We supply prosthetics clinics, and they need an above-knee leg with an electronically controlled knee for active and heavy wearers. Please design the complete leg, from socket to shoe, starting with a right leg.

1. Volume: 3,000 legs a year. The stump differs for every wearer; clinics supply a model of it.
2. First wearer: knee axis 515 mm above the floor in a size 43 shoe. The stump is 390 mm long and ends about 72 mm above that axis.
3. Wearers weigh up to 150 kg. The leg must bear a static proof load of 4,130 N pressing down through the knee, and a side thrust of 400 N from the thigh high in the socket.
4. The knee must adapt by itself to walking pace, slopes, stairs and sitting down. It must resist at least 150 N m of bending from straight to 60°, and bend to at least 100°.
5. It must run 96 hours between charges, and charge without open contacts.
6. If the battery runs flat or fails, the knee must warn the wearer and stay safe to stand on.
7. Daily wear in rain and splashes; no swimming.
8. Clinics keep their modular fittings: a four-sided pyramid 12 mm tall and 17 mm across its top, with 14° faces, on a dome of 28 mm radius, held by four M8 set screws. They must be able to tilt socket and foot by at least 6° each way, and set toe-out and leg length themselves.
9. The wearer must be able to tighten and loosen the socket during the day with one hand and no tools.
10. The bare shin must stay within 130 mm front to back and 85 mm across, to pass under trousers.
11. A removable soft cover must protect shin and knee, and take the wearer's weight when kneeling. The leg must charge with it on.
12. Total mass with shoe and cover: at most 5 kg.

## Design

**What the knee has to absorb**

I start with the knee, because it decides the battery and the shin. Holding back 150 N m while the knee yields at 100° a second means absorbing about 260 W. Two 18650 cells hold 3.6 V × 6.8 Ah = 24.5 Wh, which over 96 hours is 0.26 W on average. A motor can't do this work. The wearer's hip has to swing the leg, a hydraulic damper has to brake it, and the battery only turns valves.

A rotary vane on the knee axis would be compact. At 200 bar, 150 N m needs a single vane about 47 mm wide between radii of 9 and 20 mm. That more than fills the space between the bearings where the head must sit, and its straight edges and corners must seal at full pressure. A linear piston has round seals and lies in the shin behind the axis, so I take that.

The head is a crank. The rod's pin sits 27 mm behind the knee axis and 9.5 mm above it, and the cylinder pivots 169 mm below. The lever is 25.3 mm with the knee straight, 28.6 mm at most, and 24.1 mm at 60°. There 150 N m asks for 6.2 kN. A 20 mm bore would need 198 bar; 24 mm needs 138. I choose 24 mm and a relief cartridge that opens at 200 bar, or 9.0 kN. The knee then resists 229 N m straight and 218 N m at 60°. The price is the geometry beyond 60°: 100 N m remain at 90°, and the crank passes dead centre at 109°.

Each direction has its own valve, a hardened 8 mm plug that a small gearmotor turns through 90°. Two ball check valves keep the two settings independent. The plugs run metal on metal, paired to a play of 0.006 to 0.01 mm. The motors give 0.05 N m. If the plug's O-ring drags with 5 N at 4 mm radius, it needs 0.02 N m, which I still have to measure. At 900° a second the quarter turn takes 0.1 s. A sprung reservoir takes the rod's volume and the expansion of hot oil.

**72 mm between axis and stump**

A separate bolted pyramid would lift the socket by the thickness of its plate, and there is none to spare. So the pyramid is part of the knee head, and its dome is centred at the height of the knee axis. With receiver, anchor, a 5 mm deck and the inner socket's wall, the stack comes to 72.3 mm.

The pyramid's waist is 12.4 mm square. If it alone took 150 N m, it would see 150,000 / 318 = 472 MPa. Aluminium 7075 yields at about 500, so the head and both receivers are titanium grade 5, which yields at about 830. At the relief valve's peak of 259 N m the same sum gives 815 MPa. The dome's seat takes a share, but this is the section I trust least. The head is therefore solution-treated and aged to yield at about 1,000 MPa, and its pyramid must still pass a static and a fatigue test.

The head and its hollow 15 mm axle turn together in two lined bushes 10 mm long. Even if one bush took all 9.0 kN, it would see 60 MPa of the 140 it bears. The cylinder stands on two 12 mm pins; 4.5 kN on each presses its 7 mm bush with about 60 MPa, since chamfers shorten the contact. Polyurethane bumpers stop the knee when straight. The socket would meet the calf at about 127°, so a screwed-in aluminium bar stops the head at 120°.

**A shin that is both bone and housing**

A central tube with the damper behind it would still need a housing for battery and board. I let the housing carry the load instead: a hollow frame with 3 mm walls, 74 mm wide and 115 mm deep overall. The bosses, ledge and ribs inside it call for a core, so it is investment cast in A356 round a ceramic one, aged to T6, and bored for its bearings.

Its foot is a slit clamp for a 34 mm modular tube. The tube is to come in lengths 15 mm apart, of which only the 64 mm one is in the model yet, with a shoulder at its foot; in the clamp the clinic can slide it up to 19 mm further in, and turn it for toe-out. A 30 mm tube with the same wall would leave a 26 mm bore, too small for the 28.4 mm board that amplifies the ankle's strain gauges. The foot's carbon springs are bought as a unit, size 27 for 150 kg, with its own pyramid; a moulded silicone shell goes round them.

**A socket that changes during the day**

A closed rigid socket can't follow a stump that swells and shrinks. I use a soft LDPE inner socket in an open frame. A 40 mm strap crosses the rear window, and a lace reel tightens it: push the knob and turn to wind, pull to free. The frame is polycarbonate sheet, vacuum-formed to a 4.5 mm wall and routed. A carbon laminate would be stiffer, but it has to be laid up over each of 3,000 models, where a sheet is drawn in one pass. Whether the softer frame lasts is still open, as the side thrust below shows.

**Making the rest**

At 3,000 a year, forging dies pay for the head and the 7075 cylinder, and moulds pay for the PC-ABS covers and the TPU protector. Pins, rod, piston, receivers, tube and its spacer are turned. Seals, lined bushes, gearmotors, relief cartridge, reel and air valve are bought.

**Leads, assembly and service**

No lead crosses the knee. A magnet in the axle's end faces a chip on the frame. The damper swings by about 12°, so its two leads cross in braided loops, tied at both ends. The tube's lead passes a rubber plug and is connected before the tube goes in.

The frame is filled first: bushes, stops, boards, battery, calf cover, then the charging pad over that cover's screw. The damper goes in from above and gets its pivot pins, which are tapped for a puller. Head, axle and rod pin follow, and the caps close the bearings. Caps and electronics cover are bedded in silicone, which is cut for service.

**Check against the brief**

- Fit: met. The axis is at 515 mm, with 72.3 mm to the socket's inner floor.
- Proof load of 4,130 N: to be tested. Friction alone would barely hold the tube: two M5 screws at 7 N m pull about 14 kN, and 2 × 0.15 × 14 gives 4.2 kN, hardly more than the load. So an aluminium spacer, cut to the set length, stands between the frame and a shoulder on the tube's foot, and the tube can't slip in. It meets the frame on about 200 mm², which the load presses with 21 MPa. Resting on the receiver, it would carry the load past the ankle's gauges.
- Side thrust of 400 N: to be tested. I estimate 20 MPa in a strut with the strap slack. Polycarbonate bears that once, but only about 7 MPa over millions of steps. The stress of each step with the strap tight has to be worked out; if it stays above that, the struts need a thicker sheet or a carbon laminate.
- Resistance: the damper meets it by calculation, with at least 218 N m up to 60°; the socket's frame is to be tested under that bending. Beyond 60° the resistance fades, to 100 N m at 90°, so the wearer must be nearly seated by then.
- Bend: met, 120° with the bare shin. The soft cover stands about 12 mm further back at the calf and may stop the socket slightly sooner.
- Adapting to pace, slopes, stairs and sitting down: to be tested with wearers.
- 96 hours: to be tested. The battery's full rated capacity allows 70 mA on average; I estimate 54, to which the flexion valve's holding current will add.
- Charging: met without contacts, through a coil under the calf pad. From flat it takes about 12 hours, which is long.
- Power loss: missed. With the battery flat or disconnected, a capacitor lets the knee warn the wearer and park the valves at stance resistance, for which I estimate 0.2 J of its 0.9; this is to be tested. But a dead valve motor, its lead or its driver can only be warned of, because the valves have no return spring. The flexion valve must get one that turns it only from its swing settings to stance resistance, where the O-ring's drag still holds it without current, and a motor that can overcome this spring yet be turned back by it. The spring must beat the O-ring's 0.02 N m and the gears' drag, and the motor must beat spring and O-ring together: 0.04 N m and that drag, where the present motor gives 0.05. Both have to be worked out, and so has the current to hold the valve open in swing, against the 96 hours.
- Rain: to be tested. The electronics are boxed in and sealed, and the clamp's slit drains the frame.
- Clinic adjustment: met for tilt, 7° each way at both pyramids, for toe-out at the tube, and for a shorter leg. The clinic can shorten the leg by 19 mm, with the spacer cut to suit, but a longer leg needs a longer tube. We still have to draw and stock tubes with receiver, gauges and spacer in 15 mm steps, for clinics to swap; as each slides in by 19 mm, no length between them is left out.
- Socket adjustment: met, by the reel, whose knob one hand pushes, turns and pulls without tools.
- Shin size: met, 115 × 74 mm.
- Cover: the 46 × 54 mm window for charging is there, but a charger that fits it has to be chosen and tried with the cover on; kneeling is to be tested.
- Mass: estimated at 4.0 kg, to be weighed.

The model that follows still lacks the flexion valve's return spring, the motor to suit it and the tube's other lengths. They hold up its release.

design.py (build123d, millimetres) builds the pieces and their assembly, and ends with product, the parts list, where each made piece names the folder of its shop programs. Its other words: bodies: what moves as one, the first standing still; joins: how the copies of a body hold; joints: a tree, each at 0 in the pose drawn; after: joints that move first; holds_by: the pair that keeps a setting, or hand, or load; lifts_off: kept on by its weight, or free to be pulled out; lifted: off the floor for this move; stops: copies that meet at the end of a range; loops: pins that close a linkage; springs: their two ends; cables: drawn only; order: each copy with the way it comes from, and how far; show: about six seconds of the product at work; comes_out: pulls right out; along: threaded on before the wire is fixed; beside: lies by the product; tube: a soft hose that may be pinched shut; in_place: wound, tied or threaded where it sits; carries: the load of its use; yearly: how many are made in a year; spec: the ratings, loads, sizes and flows of such a product; turn: leaves its place by turning; drives: what moves each axis; harnesses: wires and cables with their ends, holds and runs, cut to length; tolerances: datums, sizes and fits that matter, by piece. Part 1 of 4:

FILE: design.py
"""Above-knee prosthetic leg, right side: frame socket, microprocessor knee with a hydraulic damper, sensor tube and spring foot."""
import functools
import math
from collections import namedtuple

from build123d import *


# ---- Skeleton: x forward, y to the wearer's left, the tube on x = y = 0
KNEE_Z = 515
KNEE_RANGE, FLEXION_STOP = 135, 15  # the knee's own range, and the insert (7.5, 15 or 22.5) that keeps this socket off the calf, which it meets at 127
FITTED_RANGE = KNEE_RANGE - FLEXION_STOP
CRANK = (-27, 9.5)  # upper damper pivot, from the knee axis
PIVOT = (-1, 346)  # lower damper pivot, under its cap
ANKLE_Z = 179  # centre of the foot pyramid's dome
SOCKET_X = 2  # the knee's pyramid stands this far ahead of the axis
ALIGN_RANGE, ALIGN_PLAY = 7, 3
TUBE_PULL, TUBE_TURN = 46, 180  # the tube comes out of its clamp, and turns in it to set the toe-out
DAMPER_LENGTH = math.hypot(CRANK[0] - PIVOT[0], KNEE_Z + CRANK[1] - PIVOT[1])
DAMPER_LEAN = math.degrees(math.asin((PIVOT[0] - CRANK[0]) / DAMPER_LENGTH))
BOND = 0.1  # glue line
DRAFT, SHUT_OFF, MOULD_R, GATE_ROOM = 1, 3, 0.6, 0.2  # moulded covers: draft, draft where steel shuts on steel, inside corners, and room for a gate's scar

# ---- Sculpted bodies are rows of (z, rear x, front x, half width, fullness: 2 is an ellipse)
# Dishes in their flanks are rows of (z, rear x, front x, share of the depth)
FRAME_ROWS = [(248, -23, 20, 20.5, 2.2), (253, -27, 22, 23, 2.3), (274, -31, 24, 24, 2.3), (300, -40, 27, 26.5, 2.4), (326, -53, 32, 30.5, 2.6), (352, -62, 38, 34, 2.7),
              (377, -66, 43, 36, 2.8), (403, -66, 47, 37, 2.8), (428, -62, 49, 37, 2.9), (453, -56, 49, 36, 3), (479, -49, 46, 35, 3.2), (505, -43, 40, 35, 3.5), (534, -38, 31, 35, 3.7)]
FRAME_BOTTOM, FRAME_TOP, FRAME_FLOOR, FRAME_WALL = FRAME_ROWS[0][0], 532, 290, 3
FRAME_RIM = [(-6, FRAME_TOP), (-16, 528), (-21, 517), (-19, 503), (-16, 487), (-16, 471), (-20, 455), (-28, 439), (-39, 423), (-70, 380)]
FRAME_LIP_Z, FRAME_LIP = 388, (59, 80, 27)  # a land blunts the rim at the calf
FRAME_DISH, FRAME_DISH_DEPTH = [(310, -22, 4, -0.4), (324, -21, 10, 0.6), (357, -24, 19, 1), (392, -16, 26, 1), (427, 3, 31, 0.7), (452, 16, 34, 0.2), (466, 22, 36, -0.4)], 2
AXLE_CAP = [(10, 529), (-3, 529), (-17, 516), (-8, 502), (17, 498)]
AXLE_CAP_Y, AXLE_CAP_T, CAP_WALL = 32, 4, 1.2
PIVOT_CAP = [(16, 371), (11, 346), (-10, 330), (-15, 343), (-2, 360)]
PIVOT_CAP_Y, PIVOT_CAP_RISE, CAP_CORNER, CAP_PLAY = 31, 1.5, 2.5, 0.2
PIVOT_RIM, PIVOT_RIM_RISE = [(28, 6), (36, 1)], 0.8  # the raised rim round the pivot cap, as (y, width)
CHARGER_Z, CHARGER_SIZE, CHARGER_CORNER, CHARGER_T = 356, (34, 54), 14, 1.5  # the pad lies flush in a recess of the calf
CHARGER_BACKING = (1.2, 3)  # the wall behind the recess is so much thicker, and so far round it

SOCKET_ROWS = [(562, -26, 30, 28, 2), (566, -32, 36, 34, 2), (572, -38, 42, 40, 2), (581, -44, 48, 46, 2), (594, -49, 53, 51, 2), (610, -53, 56, 54, 2), (632, -57, 59, 58, 2), (670, -61, 63, 61, 2),
               (734, -69, 69, 66, 2), (797, -73, 77, 72, 2), (845, -76, 81, 76, 2), (872, -79, 83, 78.5, 2), (888, -88, 85, 80.5, 2), (904, -102, 87, 82.5, 2), (930, -109, 97, 86, 2), (955, -111, 103, 88.5, 2), (985, -113, 105, 90.5, 2)]
SOCKET_WALL, SOCKET_FLOOR, SOCKET_CORNER, INNER_WALL, SOCKET_END_R = 4.5, 585, 24, 2.3, 10
SOCKET_END, SOCKET_END_FILL = SOCKET_ROWS[0][0], 0.4  # the fill keeps the wall even where the end curves in
LINER_GAP, STRAP_GAP = 0.7, 1.9  # between frame and inner socket: room for the formed walls' scatter, and for strap and lace
LINER_GAPS = [(SOCKET_FLOOR, LINER_GAP), (740, LINER_GAP), (825, STRAP_GAP), (885, STRAP_GAP), (930, LINER_GAP), (990, LINER_GAP)]
SOCKET_SECTIONS = 56
BRIM = [(0, 928), (45, 905), (90, 892), (135, 897), (180, 904), (215, 932), (245, 969), (275, 978), (305, 968), (335, 950), (360, 928)]  # (bearing from the front, z)
REAR_WINDOW = [(0, 722), (22, 726), (37, 740), (46, 766), (51, 807), (56, 848), (62, 885), (68, 945)]  # (half width, z)
FRONT_WINDOW, FRONT_WINDOW_Z, FRONT_BAND = (44, 52), 816, (78, 903)  # the oval's half width and half height, and (x, z) of the top of the band that ties the struts together over it
OUTER_STRUT = [(-56, 860), (-50, 892), (-41, 912), (-26, 927), (-2, 935), (24, 934), (47, 925), (62, 911), (70, 905), FRONT_BAND]  # (x, z)
INNER_STRUT = [(-64, 853), (-53, 871), (-36, 880), (0, 881), (36, 884), (56, 895), (68, 901), FRONT_BAND]
STRAP_Z, STRAP_W, STRAP_T, STRAP_RISE, STRAP_ENDS = 835, 40, 1.2, 6, (110, 231)
DIAL_Z, DIAL_BEARING, DIAL_MOUND_H = 863, 242, 6
DIAL_MOUND = [(-7, 44, 60), (2, 38, 50), (DIAL_MOUND_H, 31, 38)]  # (rise, width, height)

SOLE_ROWS = [(-2, -108, 184, 54, 2.9), (8, -116, 192, 58, 2.9), (22, -119, 198, 57, 2.9), (36, -115, 200, 53, 2.9), (56, -103, 199, 47, 2.8)]
SOLE_TOP = [(-130, 56), (-104, 51), (-72, 42), (-24, 34), (54, 27), (110, 27), (160, 33), (210, 47)]
SOLE_ROCKER = [(105, 0), (165, 10), (210, 33)]
SOLE_RIBS, SOLE_RIB_DEPTH = 88, 1.6
UPPER_ROWS = [(23, -103, 176, 45, 2.8), (32, -105, 192, 48, 2.8), (42, -104, 196, 48, 2.8), (52, -101, 194, 46.5, 2.7), (62, -97, 182, 45, 2.5), (70, -94, 152, 44, 2.4), (78, -90, 120, 43, 2.4), (90, -85, 93, 41, 2.4),
              (100, -84, 77, 39, 2.4), (120, -85, 58, 36, 2.3), (153, -82, 42, 32, 2.2)]
UPPER_WALL = 2
COLLAR = [(-95, 132), (-79, 135), (-70, 116), (-57, 97), (-36, 87), (-12, 89), (3, 103), (9, 118), (22, 129), (35, 142), (60, 148)]
LAST = [(-130, 1, 0), (-60, 0.98, 0), (10, 0.9, 0), (110, 1.1, -1), (210, 1.1, 8)]  # (x, share of the width, middle y)
LACES, LACE_D = [(89, 71, 124), (83, 62, 109), (78, 54, 96), (67, 55, 84)], 3.5  # (eyelet's z, its bearing, z on the instep)
LACE_BOW = [(45, 0, 146), (40, 9, 152), (50, 17, 146), (61, 15, 131), (57, 5, 133), (46, 0, 146), (58, 3, 127), (68, 4, 117), (84, 4, 114)]
SHELL_ROWS = [(25, -78, 166, 37, 2.8), (30, -85, 179, 41, 2.8), (40, -88, 184, 42.5, 2.8), (50, -88, 176, 42, 2.7), (58, -87, 156, 41, 2.5), (66, -85, 128, 40, 2.4), (76, -83, 102, 39, 2.4), (90, -80, 78, 37.5, 2.4),
              (101, -78, 56, 35.5, 2.4), (108, -73, 26, 32.5, 2.5), (113, -67, -2, 29.5, 2.9), (120, -57, -13, 26, 3.4)]  # size 27, below the collar
KNIT, SHELL_WALL, SHELL_FLOOR, SHELL_TOP, SOCK_T = 0.8, 2.2, 1.7, 92, 0.5
SOCK_ROWS = [(104, -44, 4, 22, 5), (114, -46, -13, 22, 5), (126, -48, -19, 22, 5), (138, -49, -20, 22, 5), (145, -54, -18, 23.5, 3.8), (150, -56, -15, 24, 3.2)]
HEEL_CUP, HEEL_LIP, TOE_CAP = (-52, 49), -70, 142  # the shell's hold on the springs: the cup's front x and top z, the lip's x, the toe pocket's x

# The protector's origin lies on the tube's axis at the frame's foot when it is worn
PROTECTOR_ROWS = [(0, -29, 30, 29, 2.2), (20, -40, 32, 32, 2.2), (40, -50, 35, 35, 2.3), (67, -61, 41, 40, 2.3), (94, -70, 46, 44, 2.3), (121, -76, 50, 47, 2.4), (149, -78, 53, 48, 2.4), (172, -74, 54, 48, 2.4),
                  (195, -69, 54, 46, 2.5), (220, -63, 52, 44, 2.5), (245, -55, 50, 42, 2.6), (262, -51, 47, 40.5, 2.6), (287, -47, 42, 39, 2.6)]
PROTECTOR_RIM = [(-8, 296), (-18, 286), (-18, 268), (-16, 245), (-21, 216), (-38, 194), (-57, 172), (-85, 152)]
PROTECTOR_DISH = [(62, -25, 9, -0.4), (78, -27, 9, 0.5), (120, -35, 15, 1), (165, -41, 19, 1), (195, -33, 15, 0.6), (212, -23, 7, -0.4)]
PROTECTOR_CREASE = [(213, 22, 31, -0.4), (222, 9, 29, 0.8), (232, -5, 18, 1), (241, -17, 1, 0.8), (249, -24, -13, -0.4)]
KNEECAP_ROWS = [(208, -67, 55, 47, 2.5), (220, -65, 54, 46, 2.5), (245, -58, 52, 46, 2.6), (274, -53, 48, 46, 2.6), (284, -52, 47, 46, 2.6), (290, -49, 44, 44, 2.6), (293, -46, 41, 41, 2.6), (294, -43, 38, 38, 2.6)]
KNEECAP_MOUTH = [(286, -38, 31, 32, 2.9), (290, -38, 30, 31, 2.9), (293, -39, 31, 32, 2.8), (295, -42, 35, 36, 2.7)]  # inside its rolled top edge
KNEECAP_PANEL = [(0, 223), (14, 226), (25, 235), (32, 251), (35, 284)]  # the shield, as (half width, z)
KNEECAP_PANEL_RISE = [(212, 0.8), (243, 1.8), (266, 0.3), (280, -1.5)]  # (z, rise)
KNEECAP_SEAM = [(-33, 260), (-7, 248), (17, 237), (35, 225), (62, 217)]
KNEECAP_FACET = [(42.5, [(-7, 277), (-5, 264), (29, 247), (19, 272)]), (47, [(-13, 285), (-10, 261), (35, 238), (23, 279)])]  # its floor and its mouth, as (y, corners)
PROTECTOR_RIBS, PROTECTOR_RIB_T, PROTECTOR_GRIP, PROTECTOR_HOOK = (14, 58, 136, 222), 1.6, 0.3, 3.5  # the hook reaches so far over the frame's rim
CLOSURE_Z, CLOSURE, CLOSURE_TAB, CLOSURE_PEG, CLOSURE_PEG_Y, CLOSURE_BARB, CLOSURE_BEAD = (36, 146), (26, 14, 2), 8, (4, 3.5), 7, 0.7, 0.4
CHARGER_ROOM = 6  # on either side of the charging pad, in the cover's window
PROTECTOR_WALL, PROTECTOR_SLIT = 2.3, 2
PROTECTOR_DISH_DEPTH, PROTECTOR_CREASE_DEPTH = 4, 0.8
PROTECTOR_AT, PROTECTOR_TURN = (267, -55), -68

# The damper's own axes: z from the lower pivot up the rod, x forward
SHROUD_ROWS = [(52, -33, 20, 21, 3.6), (67, -37, 20, 21, 3.6), (74, -36, 20, 21, 3.4), (85, -28, 19, 20, 3), (102, -21, 18, 19, 2.4), (115, -18.5, 18, 18.5, 2.1), (121, -17.5, 17.5, 17.5, 2)]
SHROUD_WALL, SHROUD_FRONT, SHROUD_BAND, SHROUD_RIM, SHROUD_RISE = 1.5, -6, 73, 3, 0.7
SHROUD_RIB_Y, SHROUD_RIB_W, SHROUD_BOSS_D, SHROUD_BAND_H = 11, 1.5, 6.4, 9
SHROUD_FLARE = [(-40, 0.97, 0), (20, 1.02, 0)]  # its flanks open forward, as (x, share of the width, middle y)

# A drilled hole: its mouth, its way in, the drill and its depth, then what follows the drill
Bore = namedtuple("Bore", "at along d depth tap tap_depth pitch ream sink flat", defaults=(0, 0, 0, 0, 0, False))
RING_CORD, RING_GROOVE_W, RING_GROOVE_DEPTH = 1.5, 2, 1.2  # O-ring grooves, 20% squeeze
LEAD_IN, SEAL_SQUEEZE = 0.4, 0.6
RELIEF_W, RELIEF_DEPTH = 2, 0.75  # thread relief for a pitch of 1

# ---- Modular pyramid and receiver: heights from the centre of the dome
DOME_R, DOME_D, PYRAMID_FOOT, PYRAMID_TOP = 28, 35, 25, 37
PYRAMID_NECK, PYRAMID_SLANT, PYRAMID_D, PYRAMID_ROOT_R = 11, 14, 20, 2.5  # the rounded root leaves a waist of 12.4
RECEIVER_FOOT, RECEIVER_BORE, RECEIVER_MOUTH = 21, 28.5, (24, 27.5)  # the narrow mouth keeps 3 of the seat on the dome at full tilt
GRUB_Z, GRUB_L, GRUB_PITCH, GRUB_MOUTH = 32, 16, 1.25, 19
UPPER_RECEIVER = [(20, RECEIVER_FOOT), (24, 27), (25.5, 33), (25.5, 37.5), (24.5, 38.5)]  # (radius, z)
SPIGOT_THREAD, SPIGOT_PITCH, SPIGOT_RELIEF, SPIGOT_TOP = 36, 1.5, (33.8, 3), 52  # M36 x 1.5 socket thread
LOWER_RECEIVER = [(19.6, RECEIVER_FOOT), (20.5, 22.5), (20.5, 35), (19, 36.5), (19, 41.8), (17.8, 43)]
RECEIVER_COVE = (18, 38.5, 3)  # under the bead: its root's radius, its z and its own diameter
PLUG_D, PLUG_TOP, PLUG_ROOT_R, PLUG_SHOULDER = 30.06, 87, 0.5, 32.6  # pressed into the tube, with retaining compound, up to its shoulder
GAUGE_BORE, GAUGE_BORE_Z, GAUGE_Z = 18, 39, 46  # the gauges here reach the end of their amplifiers' range at about 650 N m
TUBE_D, TUBE_WALL, TUBE_Z, TUBE_L = 34, 2, 226, 64  # 34 mm modular tube
TUBE_SHOULDER = (39, 3)  # at the tube's foot: outside and height
TUBE_SPACER = (TUBE_SHOULDER[0], 35.2, FRAME_BOTTOM - TUBE_Z - TUBE_SHOULDER[1])  # outside, bore, height: cut to the set length, it stands on the shoulder and bears the frame
TUBE_SEAL = (32, 2, 6)  # outside, hole, height
TRIM_RING_H = TUBE_Z - ANKLE_Z - LOWER_RECEIVER[-1][1]

# ---- Socket fittings
ANCHOR_Z, ANCHOR_D, ANCHOR_H, ANCHOR_EAR, ANCHOR_EAR_H, ANCHOR_SLIT = 554, 52, 26, (-31, 7), 12, 1.5
ANCHOR_THREAD, ANCHOR_ROOF, ANCHOR_JAWS_X, ANCHOR_SLIT_X = 14.5, 17, -10, -16  # a cut under the deck frees the clamp's two jaws
ANCHOR_BOLT_R, ANCHOR_CLAMP, ANCHOR_SEAT_Y = 14, (-24.5, 6), 5
ANCHOR_NECK, ANCHOR_SHOULDER, ANCHOR_PLAY = 44, SOCKET_END - ANCHOR_Z - BOND, 0.4  # the neck passes through the frame's floor, and the shoulder is bedded under it
SOCKET_PLATE_T, SOCKET_PLATE_BOND = SOCKET_FLOOR - ANCHOR_Z - ANCHOR_H, 0.3
SOCKET_PLATE_SEAT = Bore((0, 0, SOCKET_END + SOCKET_WALL), (0, 0, 1), ANCHOR_NECK + 0.2, ANCHOR_Z + ANCHOR_H - SOCKET_END - SOCKET_WALL, sink=ANCHOR_NECK + 1.2, flat=True)
ANCHOR_BOLTS = [(ANCHOR_BOLT_R * math.cos(math.radians(a)), ANCHOR_BOLT_R * math.sin(math.radians(a))) for a in range(45, 360, 90)]
ANCHOR_HOLES = [Bore((x, y, ANCHOR_H), (0, 0, -1), 5, 13, 6, 11.2) for x, y in ANCHOR_BOLTS]
SOCKET_PLATE_HOLES = [Bore((x, y, SOCKET_FLOOR), (0, 0, -1), 6.4, SOCKET_PLATE_T + 1, sink=13.6) for x, y in ANCHOR_BOLTS]
ANCHOR_CLAMP_HOLES = [Bore((ANCHOR_CLAMP[0], 20, ANCHOR_CLAMP[1]), (0, -1, 0), 9, 20 - ANCHOR_SEAT_Y, flat=True),
                      Bore((ANCHOR_CLAMP[0], ANCHOR_SEAT_Y, ANCHOR_CLAMP[1]), (0, -1, 0), 5.5, ANCHOR_SEAT_Y),
                      Bore((ANCHOR_CLAMP[0], 0, ANCHOR_CLAMP[1]), (0, -1, 0), 4.2, 20, 5, 18)]
REEL_D, REEL_H, KNOB_D, KNOB_H, KNOB_FLUTES = 26, 4.5, 29, 8, 12
DIAL_SPIGOT = (10, 6)  # outside and bore
RIVET_BEARING, RIVET_Z, RIVET_D, RIVET_CAP = 118, (838, 858), 3, (0.1, 1.2, 1.7)  # the cap's seat, the post's tip and the cap's crown, above the frame
VENT_Z, VENT_BEARING, VENT_D, VENT_FLANGE = 620, 70, 14, 22
VENT_GASKET, VENT_SQUEEZE, VENT_CONE = (21, VENT_D, 2), 0.4, 1.5  # its countersunk head lies flush inside

# ---- Knee head, from the knee axis
HEAD_HALF, HEAD_TOP, HUB_R, NOSE_R, NOSE_Z, BELLY = 18, 17, 12, 30, 2, 264  # the belly is the way its underside faces
# It is forged, parted at y = 0, as three lobes: (outline as (x, z, corner radius), half width, edge radius). The knuckle stays as forged, and is polished
FORGE_DRAFT, KNUCKLE_REAR = 5, -38
KNUCKLE = ([(KNUCKLE_REAR, 18, 12), (KNUCKLE_REAR, -9, 14), (8, -14, 12), (8, 18, 12)], 17, 9)
HUB_BLANK = ([(-19, 27, 6), (-19, -15, 11), (11, -15, 11), (33, -1, 5), (33, 18, 5), (21, 27, 5)], 19, 2.5)
PYRAMID_BLANK = ([(-11, 40, 5), (-11, 15, 5), (15, 15, 5), (15, 40, 5)], 11.5, 2.5)
EYE_SLOT, EYE_SLOT_END = 12.4, SOCKET_X - DOME_D / 2 - 0.1
AXLE_D, AXLE_PLAY, AXLE_HALF, AXLE_HOLLOW, AXLE_FLAT, AXLE_FLAT_W, AXLE_GRUB_ANGLE = 15, 0.02, 29.8, (8, 21), 6.7, 8, 136
AXLE_GRUB, AXLE_DOG = (6, 10), (4, 1.5)  # ISO 4028: the dog point locates the axle lengthwise
KNEE_BUSH, KNEE_BUSH_Y, AXLE_RING_CORD = (17, AXLE_D, 10), 20.6, 1.2  # lined bushes, good for 140 MPa in motion: the proof load presses one with 54. An O-ring lies between each and its thrust washer
THRUST_OD, THRUST_T, CHEEK_Y, CHEEK_BOSS_D, CHEEK_PAD_Y = 24, 1, 19.15, 25, 28  # 0.3 of end play
MAGNET_D, MAGNET_T, MAGNET_HOLDER = 6, 2.5, (10, 6)  # the holder keeps the steel 2 off the magnet's rim and 3.5 off its back, which leaves about 50 mT at the chip
PIN_D, PIN_PLAY, PIN_HEAD, PIN_GROOVE, PIN_TAIL = 8, 0.03, (11, 2), (6, 0.75), 2.6
PIN_SEAT_Y, PIN_SEAT_D, PIN_SEAT_WAY = 14, 13, 135  # head and clip lie sunk in the knuckle
BUSH_OD = 10
BUMPER_T, BUMPER_W, BUMPER_Y, BUMPER_LIP, LEDGE_BOTTOM = 3, 18, 9.2, (2, -6), -20
STOP_T, STOP_LEVER, STOP_H, STOP_PLAY = 7, 24, 10, 0.3  # the stop's middle lies that far from the axis, along the head's underside

# ---- Inside the frame
TRUNNION_D, TRUNNION_TIP, TRUNNION_BUSH = 12, 11, (14, 20, 7, 1)  # bush: outside, flange, length, flange thickness
TRUNNION_SHANK, TRUNNION_PRESS, TRUNNION_ROOT_R = 18, 0.03, 0.5  # the shank bears on its seat with 45 MPa in a step of 100 N m, and with 110 when the overload valve opens
TRUNNION_Y, TRUNNION_BOSS_D, TRUNNION_PAD_Y = 18.1, 28, 27.5
TRUNNION_FLARE = [(22.5, TRUNNION_BOSS_D, (0, 0)), (34, 96, (11, -9))]  # (y, diameter, centre from the pivot): it spreads the pin's moment into the wall
KEEPER, KEEPER_WASHER, KEEPER_BOSS = (PIVOT[0] + 8, PIVOT[1] + 11), (12, 3.2, 1), (9, 21)  # on the seat's unloaded side; its washer laps over the pin's end
LEDGE_RIB_Y, LEDGE_RIB = 20, [(0, -8), (10, -8), (21, LEDGE_BOTTOM), (50, LEDGE_BOTTOM), (50, 8), (0, 8)]
CLAMP_X, CLAMP_Z, CLAMP_SEAT_Y, CLAMP_PLAY = -21, (260, 279), 8, 0.04
SLIT_W, SLIT_SAW, SLIT_CENTRE, SLIT_RELIEF = 2, 63, (-46, 281), (311, 7)
CHARGER_WINDOW, COIL, COIL_Z, COIL_SUNK = 26, (22, 7, 3.2), 354, 2.1  # the winding lies in the window's mouth, with its ferrite and receiver behind it
BOARD_X, BOARD_Z, BOARD_SIZE, BOARD_T, BOARD_HOLES = 36.6, 428, (36, 84), 1.6, [(0, -30), (0, 26)]
BUZZER_X, BUZZER_Z, BUZZER = 34, 372, (10, 3)
BEEPER_AT, SOUND_PORT, SOUND_VENT = (10.5, 26), 4, (9, 0.3)  # the beeper on the main board, and the cover's port over it
HOOD, HOOD_HALF, HOOD_WALL, HOOD_SLOT = [(21.5, 362), (21.5, 406), (29.4, 416), (29.4, 482)], 20, 1.5, 3.5  # the electronics cover's back as (x, z)
HOOD_NOTCHES, HOOD_TIES = [(27, 380, 8), (32.5, 477, 5)], [(24, 401), (31.8, 430)]  # on its outer side: (x, z, height) and (x, z)
TIE_BRIDGE, TIE_SLOT, CRADLE_TIE = (3, 3, 7), (1.6, 3.4), (3, 9)
SMALL_BOARD_T, SPACER = 1, (4, 2.2, 2)
ANGLE_HOLES, ANGLE_BOSS, ANGLE_WIRES, GROMMET = [(-12.5, 1), (10.5, -7)], (6, 24), (7.5, -13.5), (5.5, 4.7, 5)
GAUGE_BOARD_D, GAUGE_PAD_X, GAUGE_HOLES, GAUGE = 28.4, 5.6, [(0, -11.5), (0, 11.5)], (7, 10, 0.2)
BATTERY_AT, BATTERY_LEAN, BATTERY, BATTERY_ROOM = (-32, 322), 14.3, (37.4, 18.8, 68), 1
CRADLE_WALL, CRADLE_H, CRADLE_LIP, CRADLE_PLAY, CRADLE_RIB_Y, CRADLE_RIB_W, CRADLE_RIB_Z = 1.2, 24, 7, 0.1, (2.5, 7.5), 1.2, 4
BRIDGE_NETS, GAUGE_NETS, ANGLE_NETS = ["+3V3", "{}+", "{}-", "GND"], ["+3V3", "GND", "{}A", "{}B", "{}TEMP"], ["+3V3", "GND", "SCL", "SDA"]  # from pin 1 on
BATTERY_NETS, COIL_NETS, VIBRATOR_NETS, MOTOR_NETS = ["VBAT", "GND", "NTC"], ["+5V", "GND"], ["+3V3", "VIBRATOR"], ["{}M1", "{}M2", "+3V3", "GND", "{}ENC_A", "{}ENC_B"]
CALF_COVER = [(-67.5, 384.5), (-52, 405.7), (-51, 404.5), (-51, 384.5)]
CALF_LAND_X, CALF_HOLLOW, CALF_HOLLOW_HALF = -65, [(-65, 384.5), (-50, 405), (-50, 384.5)], 16  # cored out from the front to a wall of 2
CALF_TONGUE, CALF_SCREW_Z, INSERT = (-58, 371, 10), 376, (4, 3, 3)  # tongue: front x, bottom z, width

# ---- Damper, in its own axes
BORE_D, BARREL_D, BORE_FLOOR, BARREL_TOP = 24, 31, 56, 122
GLAND_THREAD, GUIDE_SEAT, GUIDE_Z, GUIDE_H, GUIDE_RING = 26, 114, 107.5, 8.5, 2.8
GLAND_FLANGE, GLAND_NECK, GLAND_PINS = (30, 2), (15, 3), (9.5, 2.5, 3)
ROD_D, ROD_THREAD, ROD_STUD, ROD_SEAL, ROD_SEAL_ROOM, WIPER, WIPER_PRESS = 8, 6, 8.5, (14, 4), 5, (12, 3), 0.2
PISTON_Z, PISTON_H, PISTON_PLAY, PISTON_RING, PISTON_NOSE, PISTON_PINS = 97, 9, 0.1, (19, 1.8, 3), (21, 1.5), (6.3, 2.5, 3)
EYE_D, EYE_W, EYE_NECK, EYE_NECK_W, EYE_STUD = 17, 12, 12, 11, (5, 7, 0.8)  # stud: thread, length, pitch
DECK_Z, BLOCK_TOP, BLOCK_REAR, BLOCK_CORNER = 25, 59, -27, 2
RIB_W, RIB_Y, RIB_TOP, RIB_FILLET, RISER_Y = 8, 26.5, 112, 10.5, 19.7
STEM_D, STEM_BOTTOM, STEM_EAR, STEM_WAIST = 24, -27, (10, 17), (10.5, 12.5)
CYLINDER_STOCK, CYLINDER_DRAFT, CYLINDER_EDGE = 2.5, 3, 2  # its forging, parted at x = 0
WAY_D, WAY_Y, INLET_Z, OUTLET_Z, PORT_Z = 4.5, 7, 47.5, 37.5, 105
OIL_PLUG, OIL_PLUG_HEAD, OIL_PLUG_TAP = (5, 4), (8, 1.8), (5, 5, 0.5)  # tap: size, depth, pitch
FLOOR_PORT, FLOOR_PORT_D = (-7.7, -6), 4
OVERLOAD_BAR, OVERLOAD_X, OVERLOAD_BODY, OVERLOAD_THREAD, OVERLOAD_WAY = 200, 7.3, (5.1, 17), (6, 5, 0.75), 2.5
CHECK_D, CHECK_SEAT, CHECK_HOLE, CHECK_BALL, CHECK_THREAD, CHECK_PLUG_L = 7, 43.5, 3.8, 5, 8, 6
CHECK_SPRING = (5, 0.3, 5, 7)  # outside, wire, coils, free length: the ball lifts at 0.3 bar
CHECK_HEAD, CHECK_RELIEF, CHECK_KEY, CHECK_PEG, CHECK_CUP, CHECK_LIFT = (9.5, 0.6), 1.5, (4, 2.5), (3.6, 2.5), 0.5, 1.2  # the plug's cupped peg stops and centres the ball, with 9 mm2 open round it
STORE_D, STORE_ROOF, STORE_THREAD, STORE_MOUTH = 18, 33.5, 20, 8
STORE_LEAD_IN = (0.5, 1.8)  # across and along: a cone of 15 degrees leads the O-ring into the bore
STORE_PISTON_Z, STORE_PISTON_H, STORE_CAP_H, STORE_POST, STORE_KEY = 22.5, 8, 4.5, (9, 32.9), (5, 4)  # 7.9 of travel for the rod's volume, 4.2 for oil at 80 C, and 3 of reserve
STORE_SPRING = (17, 2.8, 8.5, 54)  # 9 to 15 bar on the rod extend the knee with 1.2 to 1.9 N m through the swing; a step works the wire between 490 and 820 MPa. With its ground ends it stays 3.5 off solid
VALVE_X, VALVE_D, VALVE_PLAY, VALVE_Z, VALVE_L, VALVE_BORE = -17, 8, 0.006, 25.1, 29, (4.5, 18.6)  # the ground plug seals metal on metal in its honed bore, with which it is paired to a play of 0.01 at most
VALVE_RING, VALVE_RING_DEPTH, VALVE_GROOVE, VALVE_SLOT, VALVE_TURN = 6, 1.33, (6.6, 4.5), (1.6, 3), 90
VALVE_PORT_D, METER_Z, METER_LEAD, VALVE_BALANCE, BLADE_PLAY = 4, 46, 15, (49, 50.5), 0.1
TAPER_Z, TAPER_W, TAPER = 46.6, 0.4, [(26, 0.6), (48, 0.2), (70, 0)]  # metering grooves, as (degrees behind the cross hole, depth)
STOP_PIN, STOP_PIN_Z, STOP_PIN_R, STOP_NOTCH_R = (1.5, 5), 27, 3, 2.9
PLATE_T, PLATE_FRONT, PLATE_SCREWS = 6, -12.5, [(-23.5, -12.5), (-23.5, 12.5)]
VALVE_BEARING, VALVE_RACE_T = (6, 3.05, 3.5), 1  # it takes the oil's thrust on the plug
MOTOR_D, MOTOR_L, MOTOR_NOSE, MOTOR_SHAFT = 10, 30, (6, 0.5, 2.6), 3
SHROUD_SCREW, FLANK_BOARD = (-22.5, 56), (-7, 39.5)
CARRIER_X, CARRIER_Z, CARRIER_Y, CARRIER_TIES = (-5.5, 10.5), (64, 108), (-17, -12.5), [(-2.5, 68), (7.5, 68), (5, 104)]  # ties: (x, z)

# ---- Foot
LEAF_W, LEAF_T, LEAF_TOE_T, LEAF_CENTRE, LEAF_R = 40, 13, 7, (-3, 139), 35
LEAF_RISE, LEAF_TANG, LEAF_FALL, LEAF_BELLY, LEAF_TOE, LEAF_SPLIT = 20, 39, (33, 34), (100, 110), 158, (4, 96)
LEAF_SEAM = 0.7  # the line between its two stacks of plies
ADAPTER = [(-22, 194), (20, 194), (18, 159), (4, 152), (-7, 156)]
ADAPTER_HALF, ADAPTER_CORNER, ADAPTER_HEEL, ADAPTER_BLEND, ADAPTER_COLLAR = 22.5, 6, 13, 1.5, (39, 197)
ADAPTER_WINDOW = (28, 180, 14)  # x, z and radius of the scallop in which the spring's end shows
TANG_T, TANG_BOLTS = 16, [(7, -8), (7, 8), (23, 0)]  # extra plies thicken the tang; two bolts take the toe's pull, 32 behind the tip, and one the heel's
CLAMP_PLATE, CLAMP_PLATE_X = (29, 36, 4), 14.5
SOLE_Z, SOLE_T, TOE_BOLT = SHELL_ROWS[0][0] + KNIT + SHELL_FLOOR + SOCK_T, 7, (132, 10)
TOE_WASHER, TOE_BOLT_L, TANG_BOLT_L = (12, 6.4, 1.6), 25, 30
SOLE_PLAN = [(-82, 19.5), (-46, 25), (20, 25), (105, 31), (162, 23)]  # (x, half width)
SOLE_CORNER, HEEL_BEND, HEEL_R, HEEL_ANGLE = 14, -20, 150, 8
WEDGE_X, WEDGE_W = (-19, 78), 40


# ---- Shapes that many pieces share
UP = (Align.CENTER, Align.CENTER, Align.MIN)


def polar(radius, angle, centre=(0, 0)):
    return centre[0] + radius * math.cos(math.radians(angle)), centre[1] + radius * math.sin(math.radians(angle))


def nets(names, *prefixes):
    return [name.format(prefix) for prefix in prefixes for name in names]


def fed(names, feed):
    """These nets at the main board, where the rail leaves only through that feed's current limiter."""
    return [f"{feed}_3V3" if name == "+3V3" else name for name in names]


def side(y):
    """The side view's plane at y: its axes are x and z, and it faces -y."""
    return Plane.XZ.offset(-y)


def row_at(rows, at):
    """The row at that place, on curves that pass through the given rows and never overshoot them."""
    k = max(0, min(len(rows) - 2, sum(r[0] <= at for r in rows) - 1))
    rate = lambda i, c: (rows[i + 1][c] - rows[i][c]) / (rows[i + 1][0] - rows[i][0])

    def slope(i, c):
        p, q = rate(max(i - 1, 0), c), rate(min(i, len(rows) - 2), c)
        return 2 * p * q / (p + q) if p * q > 0 else 0

    h = rows[k + 1][0] - rows[k][0]
    t = (at - rows[k][0]) / h
    return [(1 + 2 * t) * (1 - t) ** 2 * rows[k][c] + t * (1 - t) ** 2 * h * slope(k, c) + t * t * (3 - 2 * t) * rows[k + 1][c] + t * t * (t - 1) * h * slope(k + 1, c) for c in range(1, len(rows[0]))]


def spot(rows, z, bearing, wall=0.0, last=None):
    """The point of a sculpted body at height z and that bearing from the front, a wall's thickness inside its skin."""
    def on_skin(z, bearing):
        rear, front, half, n = row_at(rows, z)
        c, s = polar(1, bearing)
        r = (abs(c) ** n + abs(s) ** n) ** (-1 / n)
        x = (rear + front) / 2 + (front - rear) / 2 * r * c
        share, middle = row_at(last, x) if last else (1, 0)
        return Vector(x, middle + share * half * r * s, z)

    wall = wall(z, bearing) if callable(wall) else wall
    if not wall:
        return on_skin(z, bearing)
    along = (on_skin(z, bearing + 1) - on_skin(z, bearing - 1)).normalized()
    out = Vector(along.Y, -along.X, 0)
    low, high = max(z - 3, rows[0][0] - 1), min(z + 3, rows[-1][0] + 1)
    return on_skin(z, bearing) - out * wall * math.hypot(1, (on_skin(high, bearing) - on_skin(low, bearing)).dot(out) / (high - low))


def ring(points):
    """A flat face inside a smooth curve through the points, in a left and a right half."""
    n = len(points)
    way = lambda k: (points[(k + 1) % n] - points[k - 1]) * (2 / 3) - (points[(k + 2) % n] - points[k - 2]) / 12
    return Face(Wire([Edge.make_spline([points[k % n] for k in range(a, a + n // 2 + 1)], [way(a), way((a + n // 2) % n)], parameters=list(range(n // 2 + 1)), scale=False) for a in (0, n // 2)]))


def sections(rows, wall=0.0, low=None, high=None, last=None, count=26, points=32):
    """Level sections of a sculpted body, evenly spaced along its skin."""
    low, high = rows[0][0] if low is None else low, rows[-1][0] if high is None else high
    fine = [low + (high - low) * k / 2000 for k in range(2001)]
    sizes, run = [row_at(rows, z)[:3] for z in fine], [0]
    for a, b in zip(sizes, sizes[1:]):
        run.append(run[-1] + math.hypot(fine[1] - fine[0], 2 * max(abs(v - u) for u, v in zip(a, b))))
    levels = [fine[min(sum(s < run[-1] * k / (count - 1) for s in run), 2000)] for k in range(count)]
    return [ring([spot(rows, z, 360 * k / points, wall, last) for k in range(points)]) for z in levels]


def body(rows, wall=0.0, low=None, high=None, last=None, count=26):
    with BuildPart() as solid:
        loft(sections(rows, wall, low, high, last, count))
    return solid.part


def flank(rows, x, z):
    """The half width of a sculpted body at x and z."""
    rear, front, half, n = row_at(rows, z)
    return half * (1 - abs((2 * x - rear - front) / (front - rear)) ** n) ** (1 / n)


def dishes(rows, dish, depth, sunk=0.0, power=2):
    """The two bodies that scoop a shallow dish out of each flank."""
    faces = []
    for k in range(13):
        z = dish[0][0] + (dish[-1][0] - dish[0][0]) * k / 12
        rear, front, share = row_at(dish, z)
        across = [((rear + front) / 2 + (front - rear) / 2 * t / 10, abs(t / 10) ** power) for t in range(-12, 13, 3)]
        floor = [Vector(x, flank(rows, x, z) + depth * (rise - share) - sunk, z) for x, rise in across]
        corners = [floor[-1], Vector(floor[-1].X, 70, z), Vector(floor[0].X, 70, z), floor[0]]
        faces.append(Face(Wire([Edge.make_spline(floor, parameters=list(range(9))), *(Edge.make_line(a, b) for a, b in zip(corners, corners[1:]))])))
    with BuildPart() as scoops:
        loft(faces)
        mirror(about=Plane.XZ)
    return scoops.part


def beyond(curve, *corners, half=120):
    """All that lies between a curve of the side view and the given corners."""
    with BuildPart() as cutter:
        with BuildSketch(Plane.XZ):
            with BuildLine():
                Spline(*curve)
                Polyline(curve[-1], *corners, curve[0])
            make_face()
        extrude(amount=half, both=True)
    return cutter.part


def half_section(points):
    """The half section of a turned piece, from (radius, z) corners."""
    with BuildSketch(Plane.XZ) as section:
        with BuildLine():
            Polyline(*points, close=True)
        make_face()
    return section.sketch


def drilled(*holes):
    """What drill, tap, reamer and countersink take out for these holes."""
    with BuildPart() as cutters:
        for hole in holes:
            r = hole.d / 2
            wide, deep = (hole.tap / 2, hole.tap_depth) if hole.tap else (hole.ream / 2, hole.depth - 0.6) if hole.ream else (r, hole.depth)
            mouth = [(hole.sink / 2, 0), (wide, hole.sink / 2 - wide)] if hole.sink else [(wide, 0)]
            step = [(r, deep), (r, hole.depth)] if deep < hole.depth else []
            point = 0 if hole.flat else r / math.tan(math.radians(59))
            place = Plane(hole.at, z_dir=hole.along).location
            revolve(place * half_section([(0, 0), *mouth, (wide, deep), *step, (0, hole.depth + point)]), Axis(hole.at, hole.along))
    return cutters.part


def tube(outside, inside, length):
    with BuildPart() as part:
        with BuildSketch():
            Circle(outside / 2)
            if inside:
                Circle(inside / 2, mode=Mode.SUBTRACT)
        extrude(amount=length)
    return part.part


def ring_groove(radius, z, depth=RING_GROOVE_DEPTH):
    """The corners of an O-ring groove centred on z, going up a shaft."""
    low, high, root = z - RING_GROOVE_W / 2, z + RING_GROOVE_W / 2, radius - depth
    return [(radius, low), (root, low), (root, high), (radius, high)]


def touching(radius, point, turn):
    """Where a line from the point touches a circle round the origin."""
    return polar(radius, math.degrees(math.atan2(point[1], point[0]) + turn * math.acos(radius / math.hypot(*point))))


def facing(at, way):
    """The place of a screw whose head looks that way."""
    return Plane(at, z_dir=way).location


def skin_plane(rows, z, bearing, last=None):
    """The plane that touches a sculpted body there; it faces outward, and its x is level."""
    along = spot(rows, z, bearing + 1, last=last) - spot(rows, z, bearing - 1, last=last)
    up = spot(rows, z + 3, bearing, last=last) - spot(rows, z - 3, bearing, last=last)
    return Plane(spot(rows, z, bearing, last=last), x_dir=along, z_dir=along.cross(up))


# ---- Sculpted bodies
@functools.cache
def frame_skin():
    with BuildPart() as rims:
        loft([side(-y) * pivot_cap_outline(width).face() for y, width in PIVOT_RIM])
        mirror(about=Plane.XZ)
        loft(sections(FRAME_ROWS, -PIVOT_RIM_RISE, 315, 385, count=8), mode=Mode.INTERSECT)
    with BuildPart() as skin:
        loft(sections(FRAME_ROWS))
        add(dishes(FRAME_ROWS, FRAME_DISH, FRAME_DISH_DEPTH), mode=Mode.SUBTRACT)
        add(rims.part)
    return skin.part


@functools.cache
def frame_opening():
    """What is open above and behind the frame's rim."""
    with BuildPart() as opening:
        with BuildSketch(Plane.XZ):
            with BuildLine():
                Spline(*FRAME_RIM[:-1], tangents=[(-1, 0), Vector(FRAME_RIM[-1]) - FRAME_RIM[-2]])
                Polyline(*FRAME_RIM[-2:], (-90, FRAME_RIM[-1][1]), (-90, 560), (60, 560), (60, FRAME_TOP), FRAME_RIM[0])
            make_face()
        extrude(amount=60, both=True)
        with BuildSketch(Plane.YZ.offset(-40)):
            with Locations((0, FRAME_LIP_Z)):
                RectangleRounded(*FRAME_LIP, align=(Align.CENTER, Align.MIN))
        extrude(amount=-30)
    return opening.part


def axle_cap_outline(grow=0.0):
    with BuildSketch() as outline:
        with BuildLine():
            Polyline(AXLE_CAP[4], AXLE_CAP[0], AXLE_CAP[1])
            back = ThreePointArc(*AXLE_CAP[1:4])
            TangentArc(AXLE_CAP[3], AXLE_CAP[4], tangent=back % 1)
        make_face()
        fillet(outline.vertices().sort_by(Axis.X)[-2:], CAP_CORNER)
        if grow:
            offset(amount=grow)
    return outline.sketch


def pivot_cap_outline(grow=0.0):
    with BuildSketch() as outline:
        with BuildLine():
            ThreePointArc(PIVOT_CAP[2], PIVOT_CAP[1], PIVOT_CAP[0])
            ThreePointArc(PIVOT_CAP[0], PIVOT_CAP[4], PIVOT_CAP[3])
            Line(PIVOT_CAP[3], PIVOT_CAP[2])
        make_face()
        fillet(outline.vertices(), CAP_CORNER)
        if grow:
            offset(amount=grow)
    return outline.sketch


def window_edge(outline):
    with BuildLine() as edge:
        Spline(*[(-y, z) for y, z in outline[:0:-1]], *outline)
    return edge.edge()


def window(outline, way):
    edge = window_edge(outline)
    with BuildPart() as cutter:
        with BuildSketch(Plane.YZ):
            with BuildLine():
                add(edge)
                Line(edge @ 1, edge @ 0)
            make_face()
        extrude(amount=130, dir=(way, 0, 0))
    return cutter.part


def strut_edge(arch):
    with BuildLine() as edge:
        Spline(*arch)
    return edge.edge()


def above_struts():
    with BuildPart() as cutter:
        for arch, way in ((OUTER_STRUT, -1), (INNER_STRUT, 1)):
            with BuildSketch(Plane.XZ):
                with BuildLine():
                    add(strut_edge(arch))
                    Polyline(arch[-1], (120, arch[-1][1]), (120, 1000), (-120, 1000), (-120, arch[0][1]), arch[0])
                make_face()
            extrude(amount=110, dir=(0, way, 0))
    return cutter.part


def brim_height(x, y):
    """The brim's trim surface: level along each radius, and flat in the middle."""
    mean = sum(z for _, z in BRIM) / len(BRIM)
    return mean + (row_at(BRIM, math.degrees(math.atan2(y, x)) % 360)[0] - mean) * math.tanh((math.hypot(x, y) / 45) ** 2)


def brim_surface():
    grid = range(-120, 121, 20)
    return Face.make_surface_from_array_of_points([[(x, y, brim_height(x, y)) for x in grid] for y in grid], tol=0.3)


def make_shoe_sole():
    with BuildPart() as sole:
        plan = [spot(SOLE_ROWS, SOLE_ROWS[2][0], k / 4, last=LAST) for k in range(1441)]
        run = [0]
        for a, b in zip(plan, plan[1:]):
            run.append(run[-1] + (b - a).length)
        bearings = [sum(s < run[-1] * k / (3 * SOLE_RIBS) for s in run) / 4 for k in range(3 * SOLE_RIBS)]
        loft([ring([spot(SOLE_ROWS, row[0], bearing, SOLE_RIB_DEPTH * (k % 3 == 0), LAST) for k, bearing in enumerate(bearings)]) for row in SOLE_ROWS])
        with BuildSketch(Plane.XZ):
            with BuildLine():
                Spline(*SOLE_TOP)
                Polyline(SOLE_TOP[0], (SOLE_TOP[0][0], 0), SOLE_ROCKER[0])
                Spline(*SOLE_ROCKER, tangents=[(1, 0), (3, 2)])
                Line(SOLE_ROCKER[-1], SOLE_TOP[-1])
            make_face()
        extrude(amount=80, both=True, mode=Mode.INTERSECT)
        loft(sections(UPPER_ROWS, last=LAST), mode=Mode.SUBTRACT)
    return sole.part


def make_shoe_upper():
    with BuildPart() as upper:
        loft(sections(UPPER_ROWS, last=LAST))
        loft(sections(UPPER_ROWS, UPPER_WALL, UPPER_ROWS[0][0] + UPPER_WALL, UPPER_ROWS[-1][0] - 1, LAST), mode=Mode.SUBTRACT)
        add(beyond(COLLAR, (COLLAR[-1][0], 170), (COLLAR[0][0], 170)), mode=Mode.SUBTRACT)
    return upper.part


def make_ankle_sock():
    with BuildPart() as sock:
        loft(sections(SHELL_ROWS, last=LAST, count=40))
        loft(sections(SHELL_ROWS, KNIT, SHELL_ROWS[0][0] + KNIT, SHELL_ROWS[-1][0] + 0.2, LAST, count=40), mode=Mode.SUBTRACT)
    return sock.part


def shell_skin():
    return body(SHELL_ROWS, KNIT, SHELL_ROWS[0][0] + KNIT, SHELL_TOP, LAST)


def shell_catches(play):
    """The shell's solid toe and heel cup, less pockets that stand this far off the springs. The toe goes in first, and the heel snaps down under the lip."""
    grow, slope = SOCK_T - play, math.tan(math.radians(HEEL_ANGLE))
    under = lambda x: SOLE_Z + (HEEL_BEND - (HEEL_R + SOLE_T) * math.tan(math.radians(HEEL_ANGLE / 2)) - x) * slope - play
    over = lambda x: under(x) + SOLE_T * math.hypot(1, slope) + 2 * play
    (front, top), lip, back = HEEL_CUP, HEEL_LIP + grow, -100
    with BuildPart() as pockets:
        with BuildSketch(Plane.XZ):
            Polygon((back, under(back)), (front + 5, under(front + 5)), (front + 5, top + 1), (lip - 6, top + 1), (lip, over(lip) + 3 + 2 * grow), (lip, over(lip)), (back, over(back)), align=None)
            with Locations((TOE_CAP, TOE_Z + play)):
                Rectangle(100, 20, align=(Align.CENTER, Align.MAX))
        extrude(amount=50, both=True)
        extrude(sole_plan(play), amount=top + 2, mode=Mode.INTERSECT)
        with Locations((LEAF_TOE + play, 0, TOE_Z - play)):
            Box(40, LEAF_W + 2 * play, LEAF_TOE_T + 2 * play, align=(Align.MAX, Align.CENTER, Align.MIN))
    with BuildPart() as catches:
        with Locations((front + grow, 0)):
            Box(60, 120, top + grow, align=(Align.MAX, Align.CENTER, Align.MIN))
        with Locations((TOE_CAP - grow, 0)):
            Box(60, 120, SHELL_TOP, align=(Align.MIN, Align.CENTER, Align.MIN))
        add(pockets.part, mode=Mode.SUBTRACT)
    return catches.part

def shell_room():
    with BuildPart() as room:
        loft(sections(SHELL_ROWS, KNIT + SHELL_WALL, SOLE_Z - SOCK_T, SHELL_TOP + 0.5, LAST))
        add(shell_catches(SOCK_T), mode=Mode.SUBTRACT)
    return room.part


def make_foot_shell():
    with BuildPart() as shell:
        add(shell_skin())
        add(shell_room(), mode=Mode.SUBTRACT)
    return shell.part


def make_foot_sock():
    lining, neck, top = KNIT + SHELL_WALL, SOCK_ROWS[0][0], SOCK_ROWS[-1][0]
    with BuildPart() as room:
        loft(sections(SHELL_ROWS, lining + SOCK_T, SOLE_Z, neck, LAST))
        add(shell_catches(0), mode=Mode.SUBTRACT)
    with BuildPart() as sock:  # it lines the shell, and its cuff stands up round the main spring
        loft(sections(SHELL_ROWS, lining, SOLE_Z - SOCK_T, neck + 1, LAST))
        add(shell_catches(SOCK_T), mode=Mode.SUBTRACT)
        loft(sections(SOCK_ROWS, count=14))
        add(room.part, mode=Mode.SUBTRACT)
        loft(sections(SOCK_ROWS, 2 * SOCK_T, neck - 0.5, top + 0.5, count=14), mode=Mode.SUBTRACT)
    return sock.part


def protector_opening():
    return beyond(PROTECTOR_RIM, (-110, PROTECTOR_RIM[-1][1]), (-110, 310), (PROTECTOR_RIM[0][0], 310))


def protector_body(wall=0.0):
    """The shin cover's skin, or the hollow a wall's thickness inside it."""
    with BuildPart() as solid:
        loft(sections(PROTECTOR_ROWS, wall, -wall / 5, PROTECTOR_ROWS[-1][0] + wall / 5, count=40))
        add(dishes(PROTECTOR_ROWS, PROTECTOR_DISH, PROTECTOR_DISH_DEPTH, wall, 4), mode=Mode.SUBTRACT)
        if not wall:
            add(dishes(PROTECTOR_ROWS, PROTECTOR_CREASE, PROTECTOR_CREASE_DEPTH, power=4), mode=Mode.SUBTRACT)
    return solid.part


def protector_slit():
    with BuildPart() as slit:  # it springs open here to wrap the frame
        with Locations((-60, 0, 90)):
            Box(80, PROTECTOR_SLIT, 200)
    return slit.part


def protector_window():
    with BuildPart() as window:  # the charger goes on its pad through it while the cover is worn
        with BuildSketch(Plane.YZ.offset(-30)):
            with Locations((0, COIL_Z - FRAME_BOTTOM)):
                RectangleRounded(CHARGER_SIZE[0] + 2 * CHARGER_ROOM, CHARGER_SIZE[1], CHARGER_CORNER + 3)
        extrude(amount=-80, taper=-1)
    return window.part


def protector_room():
    """The cover's hollow, round the ribs that grip the frame and the hook that hangs on the frame's rim."""
    levels = [*((z, PROTECTOR_GRIP, PROTECTOR_RIB_T) for z in PROTECTOR_RIBS), (FRAME_TOP - FRAME_BOTTOM, PROTECTOR_HOOK, 2 * PROTECTOR_WALL)]
    with BuildPart() as room:
        add(protector_body(PROTECTOR_WALL))
        for z, reach, thick in levels:
            with BuildSketch(Plane.XY.offset(z)):
                Rectangle(200, 120)
                add(ring([spot(FRAME_ROWS, FRAME_BOTTOM + z, bearing, reach) - (0, 0, FRAME_BOTTOM + z) for bearing in range(0, 360, 10)]), mode=Mode.SUBTRACT)
            extrude(amount=thick, mode=Mode.SUBTRACT)
    return room.part


CLOSURES = [skin_plane(PROTECTOR_ROWS, z, 180) for z in CLOSURE_Z]
CLOSURE_HOLES = [Bore(tuple(seat.from_local_coords((way * CLOSURE_PEG_Y, 0))), tuple(-seat.z_dir), CLOSURE_PEG[0] + 0.1, 6, flat=True) for seat in CLOSURES for way in (-1, 1)]


def make_shin_cover():
    with BuildPart() as cover:
        add(protector_body())
        add(protector_room(), mode=Mode.SUBTRACT)
        add(protector_opening(), mode=Mode.SUBTRACT)
        add(protector_slit(), mode=Mode.SUBTRACT)
        add(protector_window(), mode=Mode.SUBTRACT)
        add(drilled(*CLOSURE_HOLES), mode=Mode.SUBTRACT)
    return cover.part


def make_cover_closure():
    """It bridges the shin cover's slit. A barbed peg keeps it on one edge; the stud in the other is ramped both ways, and a finger under the tab pulls it out."""
    (wide, high, thick), r, long = CLOSURE, CLOSURE_PEG[0] / 2, CLOSURE_PEG[1]
    with BuildPart() as closure:
        with BuildSketch():
            with Locations((-CLOSURE_TAB / 2, 0)):
                RectangleRounded(wide + CLOSURE_TAB, high, 5)
        extrude(amount=thick)
        fillet(closure.edges().group_by(Axis.Z)[-1], 1)
        for x, catch, ramp in ((CLOSURE_PEG_Y, CLOSURE_BARB, 0), (-CLOSURE_PEG_Y, CLOSURE_BEAD, 1.5 * CLOSURE_BEAD)):
            revolve(Pos(x, 0) * half_section([(0, -long - 2), (r - LEAD_IN, -long - 2), (r + catch, -long - ramp), (r, -long), (r, 0), (0, 0)]), Axis((x, 0, 0), (0, 0, 1)))
    return closure.part


def guard_skin():
    """The knee guard's outside: a pad with a rolled top, a raised shield on which the wearer kneels, and a deep facet in each flank."""
    with BuildPart() as shield:
        add(window(KNEECAP_PANEL, 1))
        loft(sections(KNEECAP_ROWS, lambda z, _: -row_at(KNEECAP_PANEL_RISE, z)[0], KNEECAP_PANEL_RISE[0][0], KNEECAP_PANEL_RISE[-1][0], count=10), mode=Mode.INTERSECT)
    with BuildPart() as skin:
        loft(sections(KNEECAP_ROWS, count=36))
        add(shield.part)
        for way in (-1, 1):
            for y, corners in KNEECAP_FACET:
                with BuildSketch(side(way * y)) as facet:
                    Polygon(*corners, align=None)
                    fillet(facet.vertices(), CAP_CORNER)
            loft(mode=Mode.SUBTRACT)
        add(beyond(KNEECAP_SEAM, (KNEECAP_SEAM[-1][0], 190), (-80, 190), (-80, KNEECAP_SEAM[0][1])), mode=Mode.SUBTRACT)
    return skin.part


def guard_room():
    """The top of the shin cover with a glue line round it, and the mouth above."""
    gap = 2 * BOND
    with BuildPart() as room:
        loft(sections(PROTECTOR_ROWS, -gap, KNEECAP_ROWS[0][0], PROTECTOR_ROWS[-1][0] + gap, count=14))
        loft(sections(KNEECAP_MOUTH, count=9))
    return room.part


def make_knee_guard():
    with BuildPart() as guard:
        add(guard_skin())
        add(guard_room(), mode=Mode.SUBTRACT)
        add(protector_opening(), mode=Mode.SUBTRACT)
    return guard.part


# ---- Socket
DIAL = skin_plane(SOCKET_ROWS, DIAL_Z, DIAL_BEARING)
VENT = skin_plane(SOCKET_ROWS, VENT_Z, VENT_BEARING)
RIVETS = [skin_plane(SOCKET_ROWS, z, RIVET_BEARING) for z in RIVET_Z]
LINER, STRAP_BED, SOCKET_TOP = SOCKET_WALL + LINER_GAP, SOCKET_WALL + STRAP_T, max(z for _, z in OUTER_STRUT) + 2 * SOCKET_WALL
VENT_FACE, VENT_SEAT = -LINER - INNER_WALL, VENT_GASKET[2] - VENT_SQUEEZE - LINER
VENT_HOLE = Bore(tuple(VENT.offset(VENT_FACE - VENT_CONE).origin), tuple(VENT.z_dir), VENT_D, 8, sink=VENT_D + 4 * VENT_CONE)
SOCKET_HOLES = [Bore(tuple(plane.offset(1).origin), tuple(-plane.z_dir), d, 2 * SOCKET_WALL) for plane, d in ((DIAL, DIAL_SPIGOT[0]), (VENT, VENT_FLANGE + 1), *((plane, RIVET_D + 0.1) for plane in RIVETS))]
KEY_WAY = Bore((SOCKET_X + ANCHOR_CLAMP[0], 0, ANCHOR_Z + ANCHOR_CLAMP[1]), (0, 1, 0), 10, 40, flat=True)  # to the anchor's clamp screw


def strap_sector():
    with BuildPart() as sector:
        with BuildSketch(Plane(Pos(Z=STRAP_Z) * Rot(-STRAP_RISE, 0, 0))):
            Polygon((0, 0), polar(150, STRAP_ENDS[0]), polar(150, 180), polar(150, STRAP_ENDS[1]), align=None)
        extrude(amount=STRAP_W)
    return sector.part


def frame_wall(more=0.0):
    """How far the frame's inside, and so much more, lies inside its skin."""
    return lambda z, _: SOCKET_WALL + SOCKET_END_FILL * max(0, (SOCKET_FLOOR - z) / (SOCKET_FLOOR - SOCKET_END - SOCKET_WALL)) ** 2 + more


def liner(more=0.0):
    """How far the inner socket's skin, and so much more, lies inside the frame's."""
    return lambda z, _: SOCKET_WALL + row_at(LINER_GAPS, z)[0] + more


def cupped(wall, floor, corner, top, count):
    """The socket's shape that far inside its skin, rounded into its end."""
    with BuildPart() as cup:
        loft(sections(SOCKET_ROWS, wall, floor, top, count=count))
        fillet(cup.faces().sort_by(Axis.Z)[0].edges(), corner)
    return cup.part


def stump_model():
    return cupped(liner(INNER_WALL), SOCKET_FLOOR + INNER_WALL, SOCKET_CORNER - INNER_WALL, SOCKET_ROWS[-1][0] + 0.5, SOCKET_SECTIONS)


def frame_model():
    """The stump's model as it stands with inner socket, spacers and socket plate on it."""
    return cupped(frame_wall(), SOCKET_END + SOCKET_WALL, SOCKET_END_R, SOCKET_TOP + 1, SOCKET_SECTIONS)


def anchor_hole():
    with BuildSketch() as outline:
        add(Pos(SOCKET_X, 0) * anchor_outline(ANCHOR_NECK))
        offset(amount=ANCHOR_PLAY, kind=Kind.INTERSECTION)
    return outline.sketch


def make_socket_frame():
    """One even wall, drawn down over the stump's model under vacuum and trimmed. The band in front and the strap behind close it to a hoop."""
    with BuildPart() as frame:
        loft(sections(SOCKET_ROWS, high=SOCKET_TOP, count=SOCKET_SECTIONS))
        add(frame_model(), mode=Mode.SUBTRACT)
        add(window(REAR_WINDOW, -1), mode=Mode.SUBTRACT)
        with BuildSketch(Plane.YZ):
            with Locations((0, FRONT_WINDOW_Z)):
                Ellipse(*FRONT_WINDOW)
        extrude(amount=130, mode=Mode.SUBTRACT)
        add(above_struts(), mode=Mode.SUBTRACT)
        extrude(Pos(Z=ANCHOR_Z) * anchor_hole(), amount=ANCHOR_H, dir=(0, 0, 1), mode=Mode.SUBTRACT)
        add(drilled(*SOCKET_HOLES, KEY_WAY), mode=Mode.SUBTRACT)
    return frame.part


def make_dial_base():
    """The mound that holds the reel. Its spigot takes the lace's pull into the frame, and leads the lace through the wall."""
    with BuildPart() as base:
        for rise, width, height in DIAL_MOUND:
            with BuildSketch(DIAL.offset(rise)):
                RectangleRounded(width, height, 0.45 * width)
        loft()
        loft(sections(SOCKET_ROWS, -2 * BOND, DIAL_Z - 40, DIAL_Z + 40, count=14), mode=Mode.SUBTRACT)
        add(window(REAR_WINDOW, -1), mode=Mode.SUBTRACT)
        with Locations(DIAL.offset(1 - SOCKET_WALL)):
            Cylinder(DIAL_SPIGOT[0] / 2 - BOND, SOCKET_WALL, align=UP)
            Cylinder(DIAL_SPIGOT[1] / 2, 2 * SOCKET_WALL, align=UP, mode=Mode.SUBTRACT)
        with Locations(DIAL.offset(DIAL_MOUND_H - REEL_H)):
            Cylinder(REEL_D / 2 + BOND, 2 * REEL_H, align=UP, mode=Mode.SUBTRACT)
    return base.part


def make_socket_plate():
    """It fills the frame's end, which is formed over it, and clamps the frame's floor on the anchor's shoulder; its screws tighten metal to metal."""
    low = SOCKET_END + SOCKET_WALL
    flank = [(spot(SOCKET_ROWS, z, 90, frame_wall(SOCKET_PLATE_BOND)).Y, z) for z in (low, (low + SOCKET_FLOOR) / 2, SOCKET_FLOOR - 1)]
    with BuildPart() as plate:
        with BuildSketch(Plane.XZ) as section:
            with BuildLine():
                ThreePointArc(*flank)
                Polyline(flank[2], (flank[2][0], SOCKET_FLOOR), (0, SOCKET_FLOOR), (0, low), flank[0])
            make_face()
            fillet(section.vertices().group_by(Axis.Y)[0].sort_by(Axis.X)[-1], SOCKET_END_R)
        revolve(axis=Axis.Z)
        add(drilled(SOCKET_PLATE_SEAT, *SOCKET_PLATE_HOLES), mode=Mode.SUBTRACT)
    return plate.part


def make_inner_socket():
    with BuildPart() as socket:
        add(cupped(liner(), SOCKET_FLOOR, SOCKET_CORNER, SOCKET_ROWS[-1][0], SOCKET_SECTIONS))
        add(stump_model(), mode=Mode.SUBTRACT)
        add(Solid.extrude(brim_surface(), (0, 0, 150)), mode=Mode.SUBTRACT)
        add(drilled(VENT_HOLE), mode=Mode.SUBTRACT)
    return socket.part
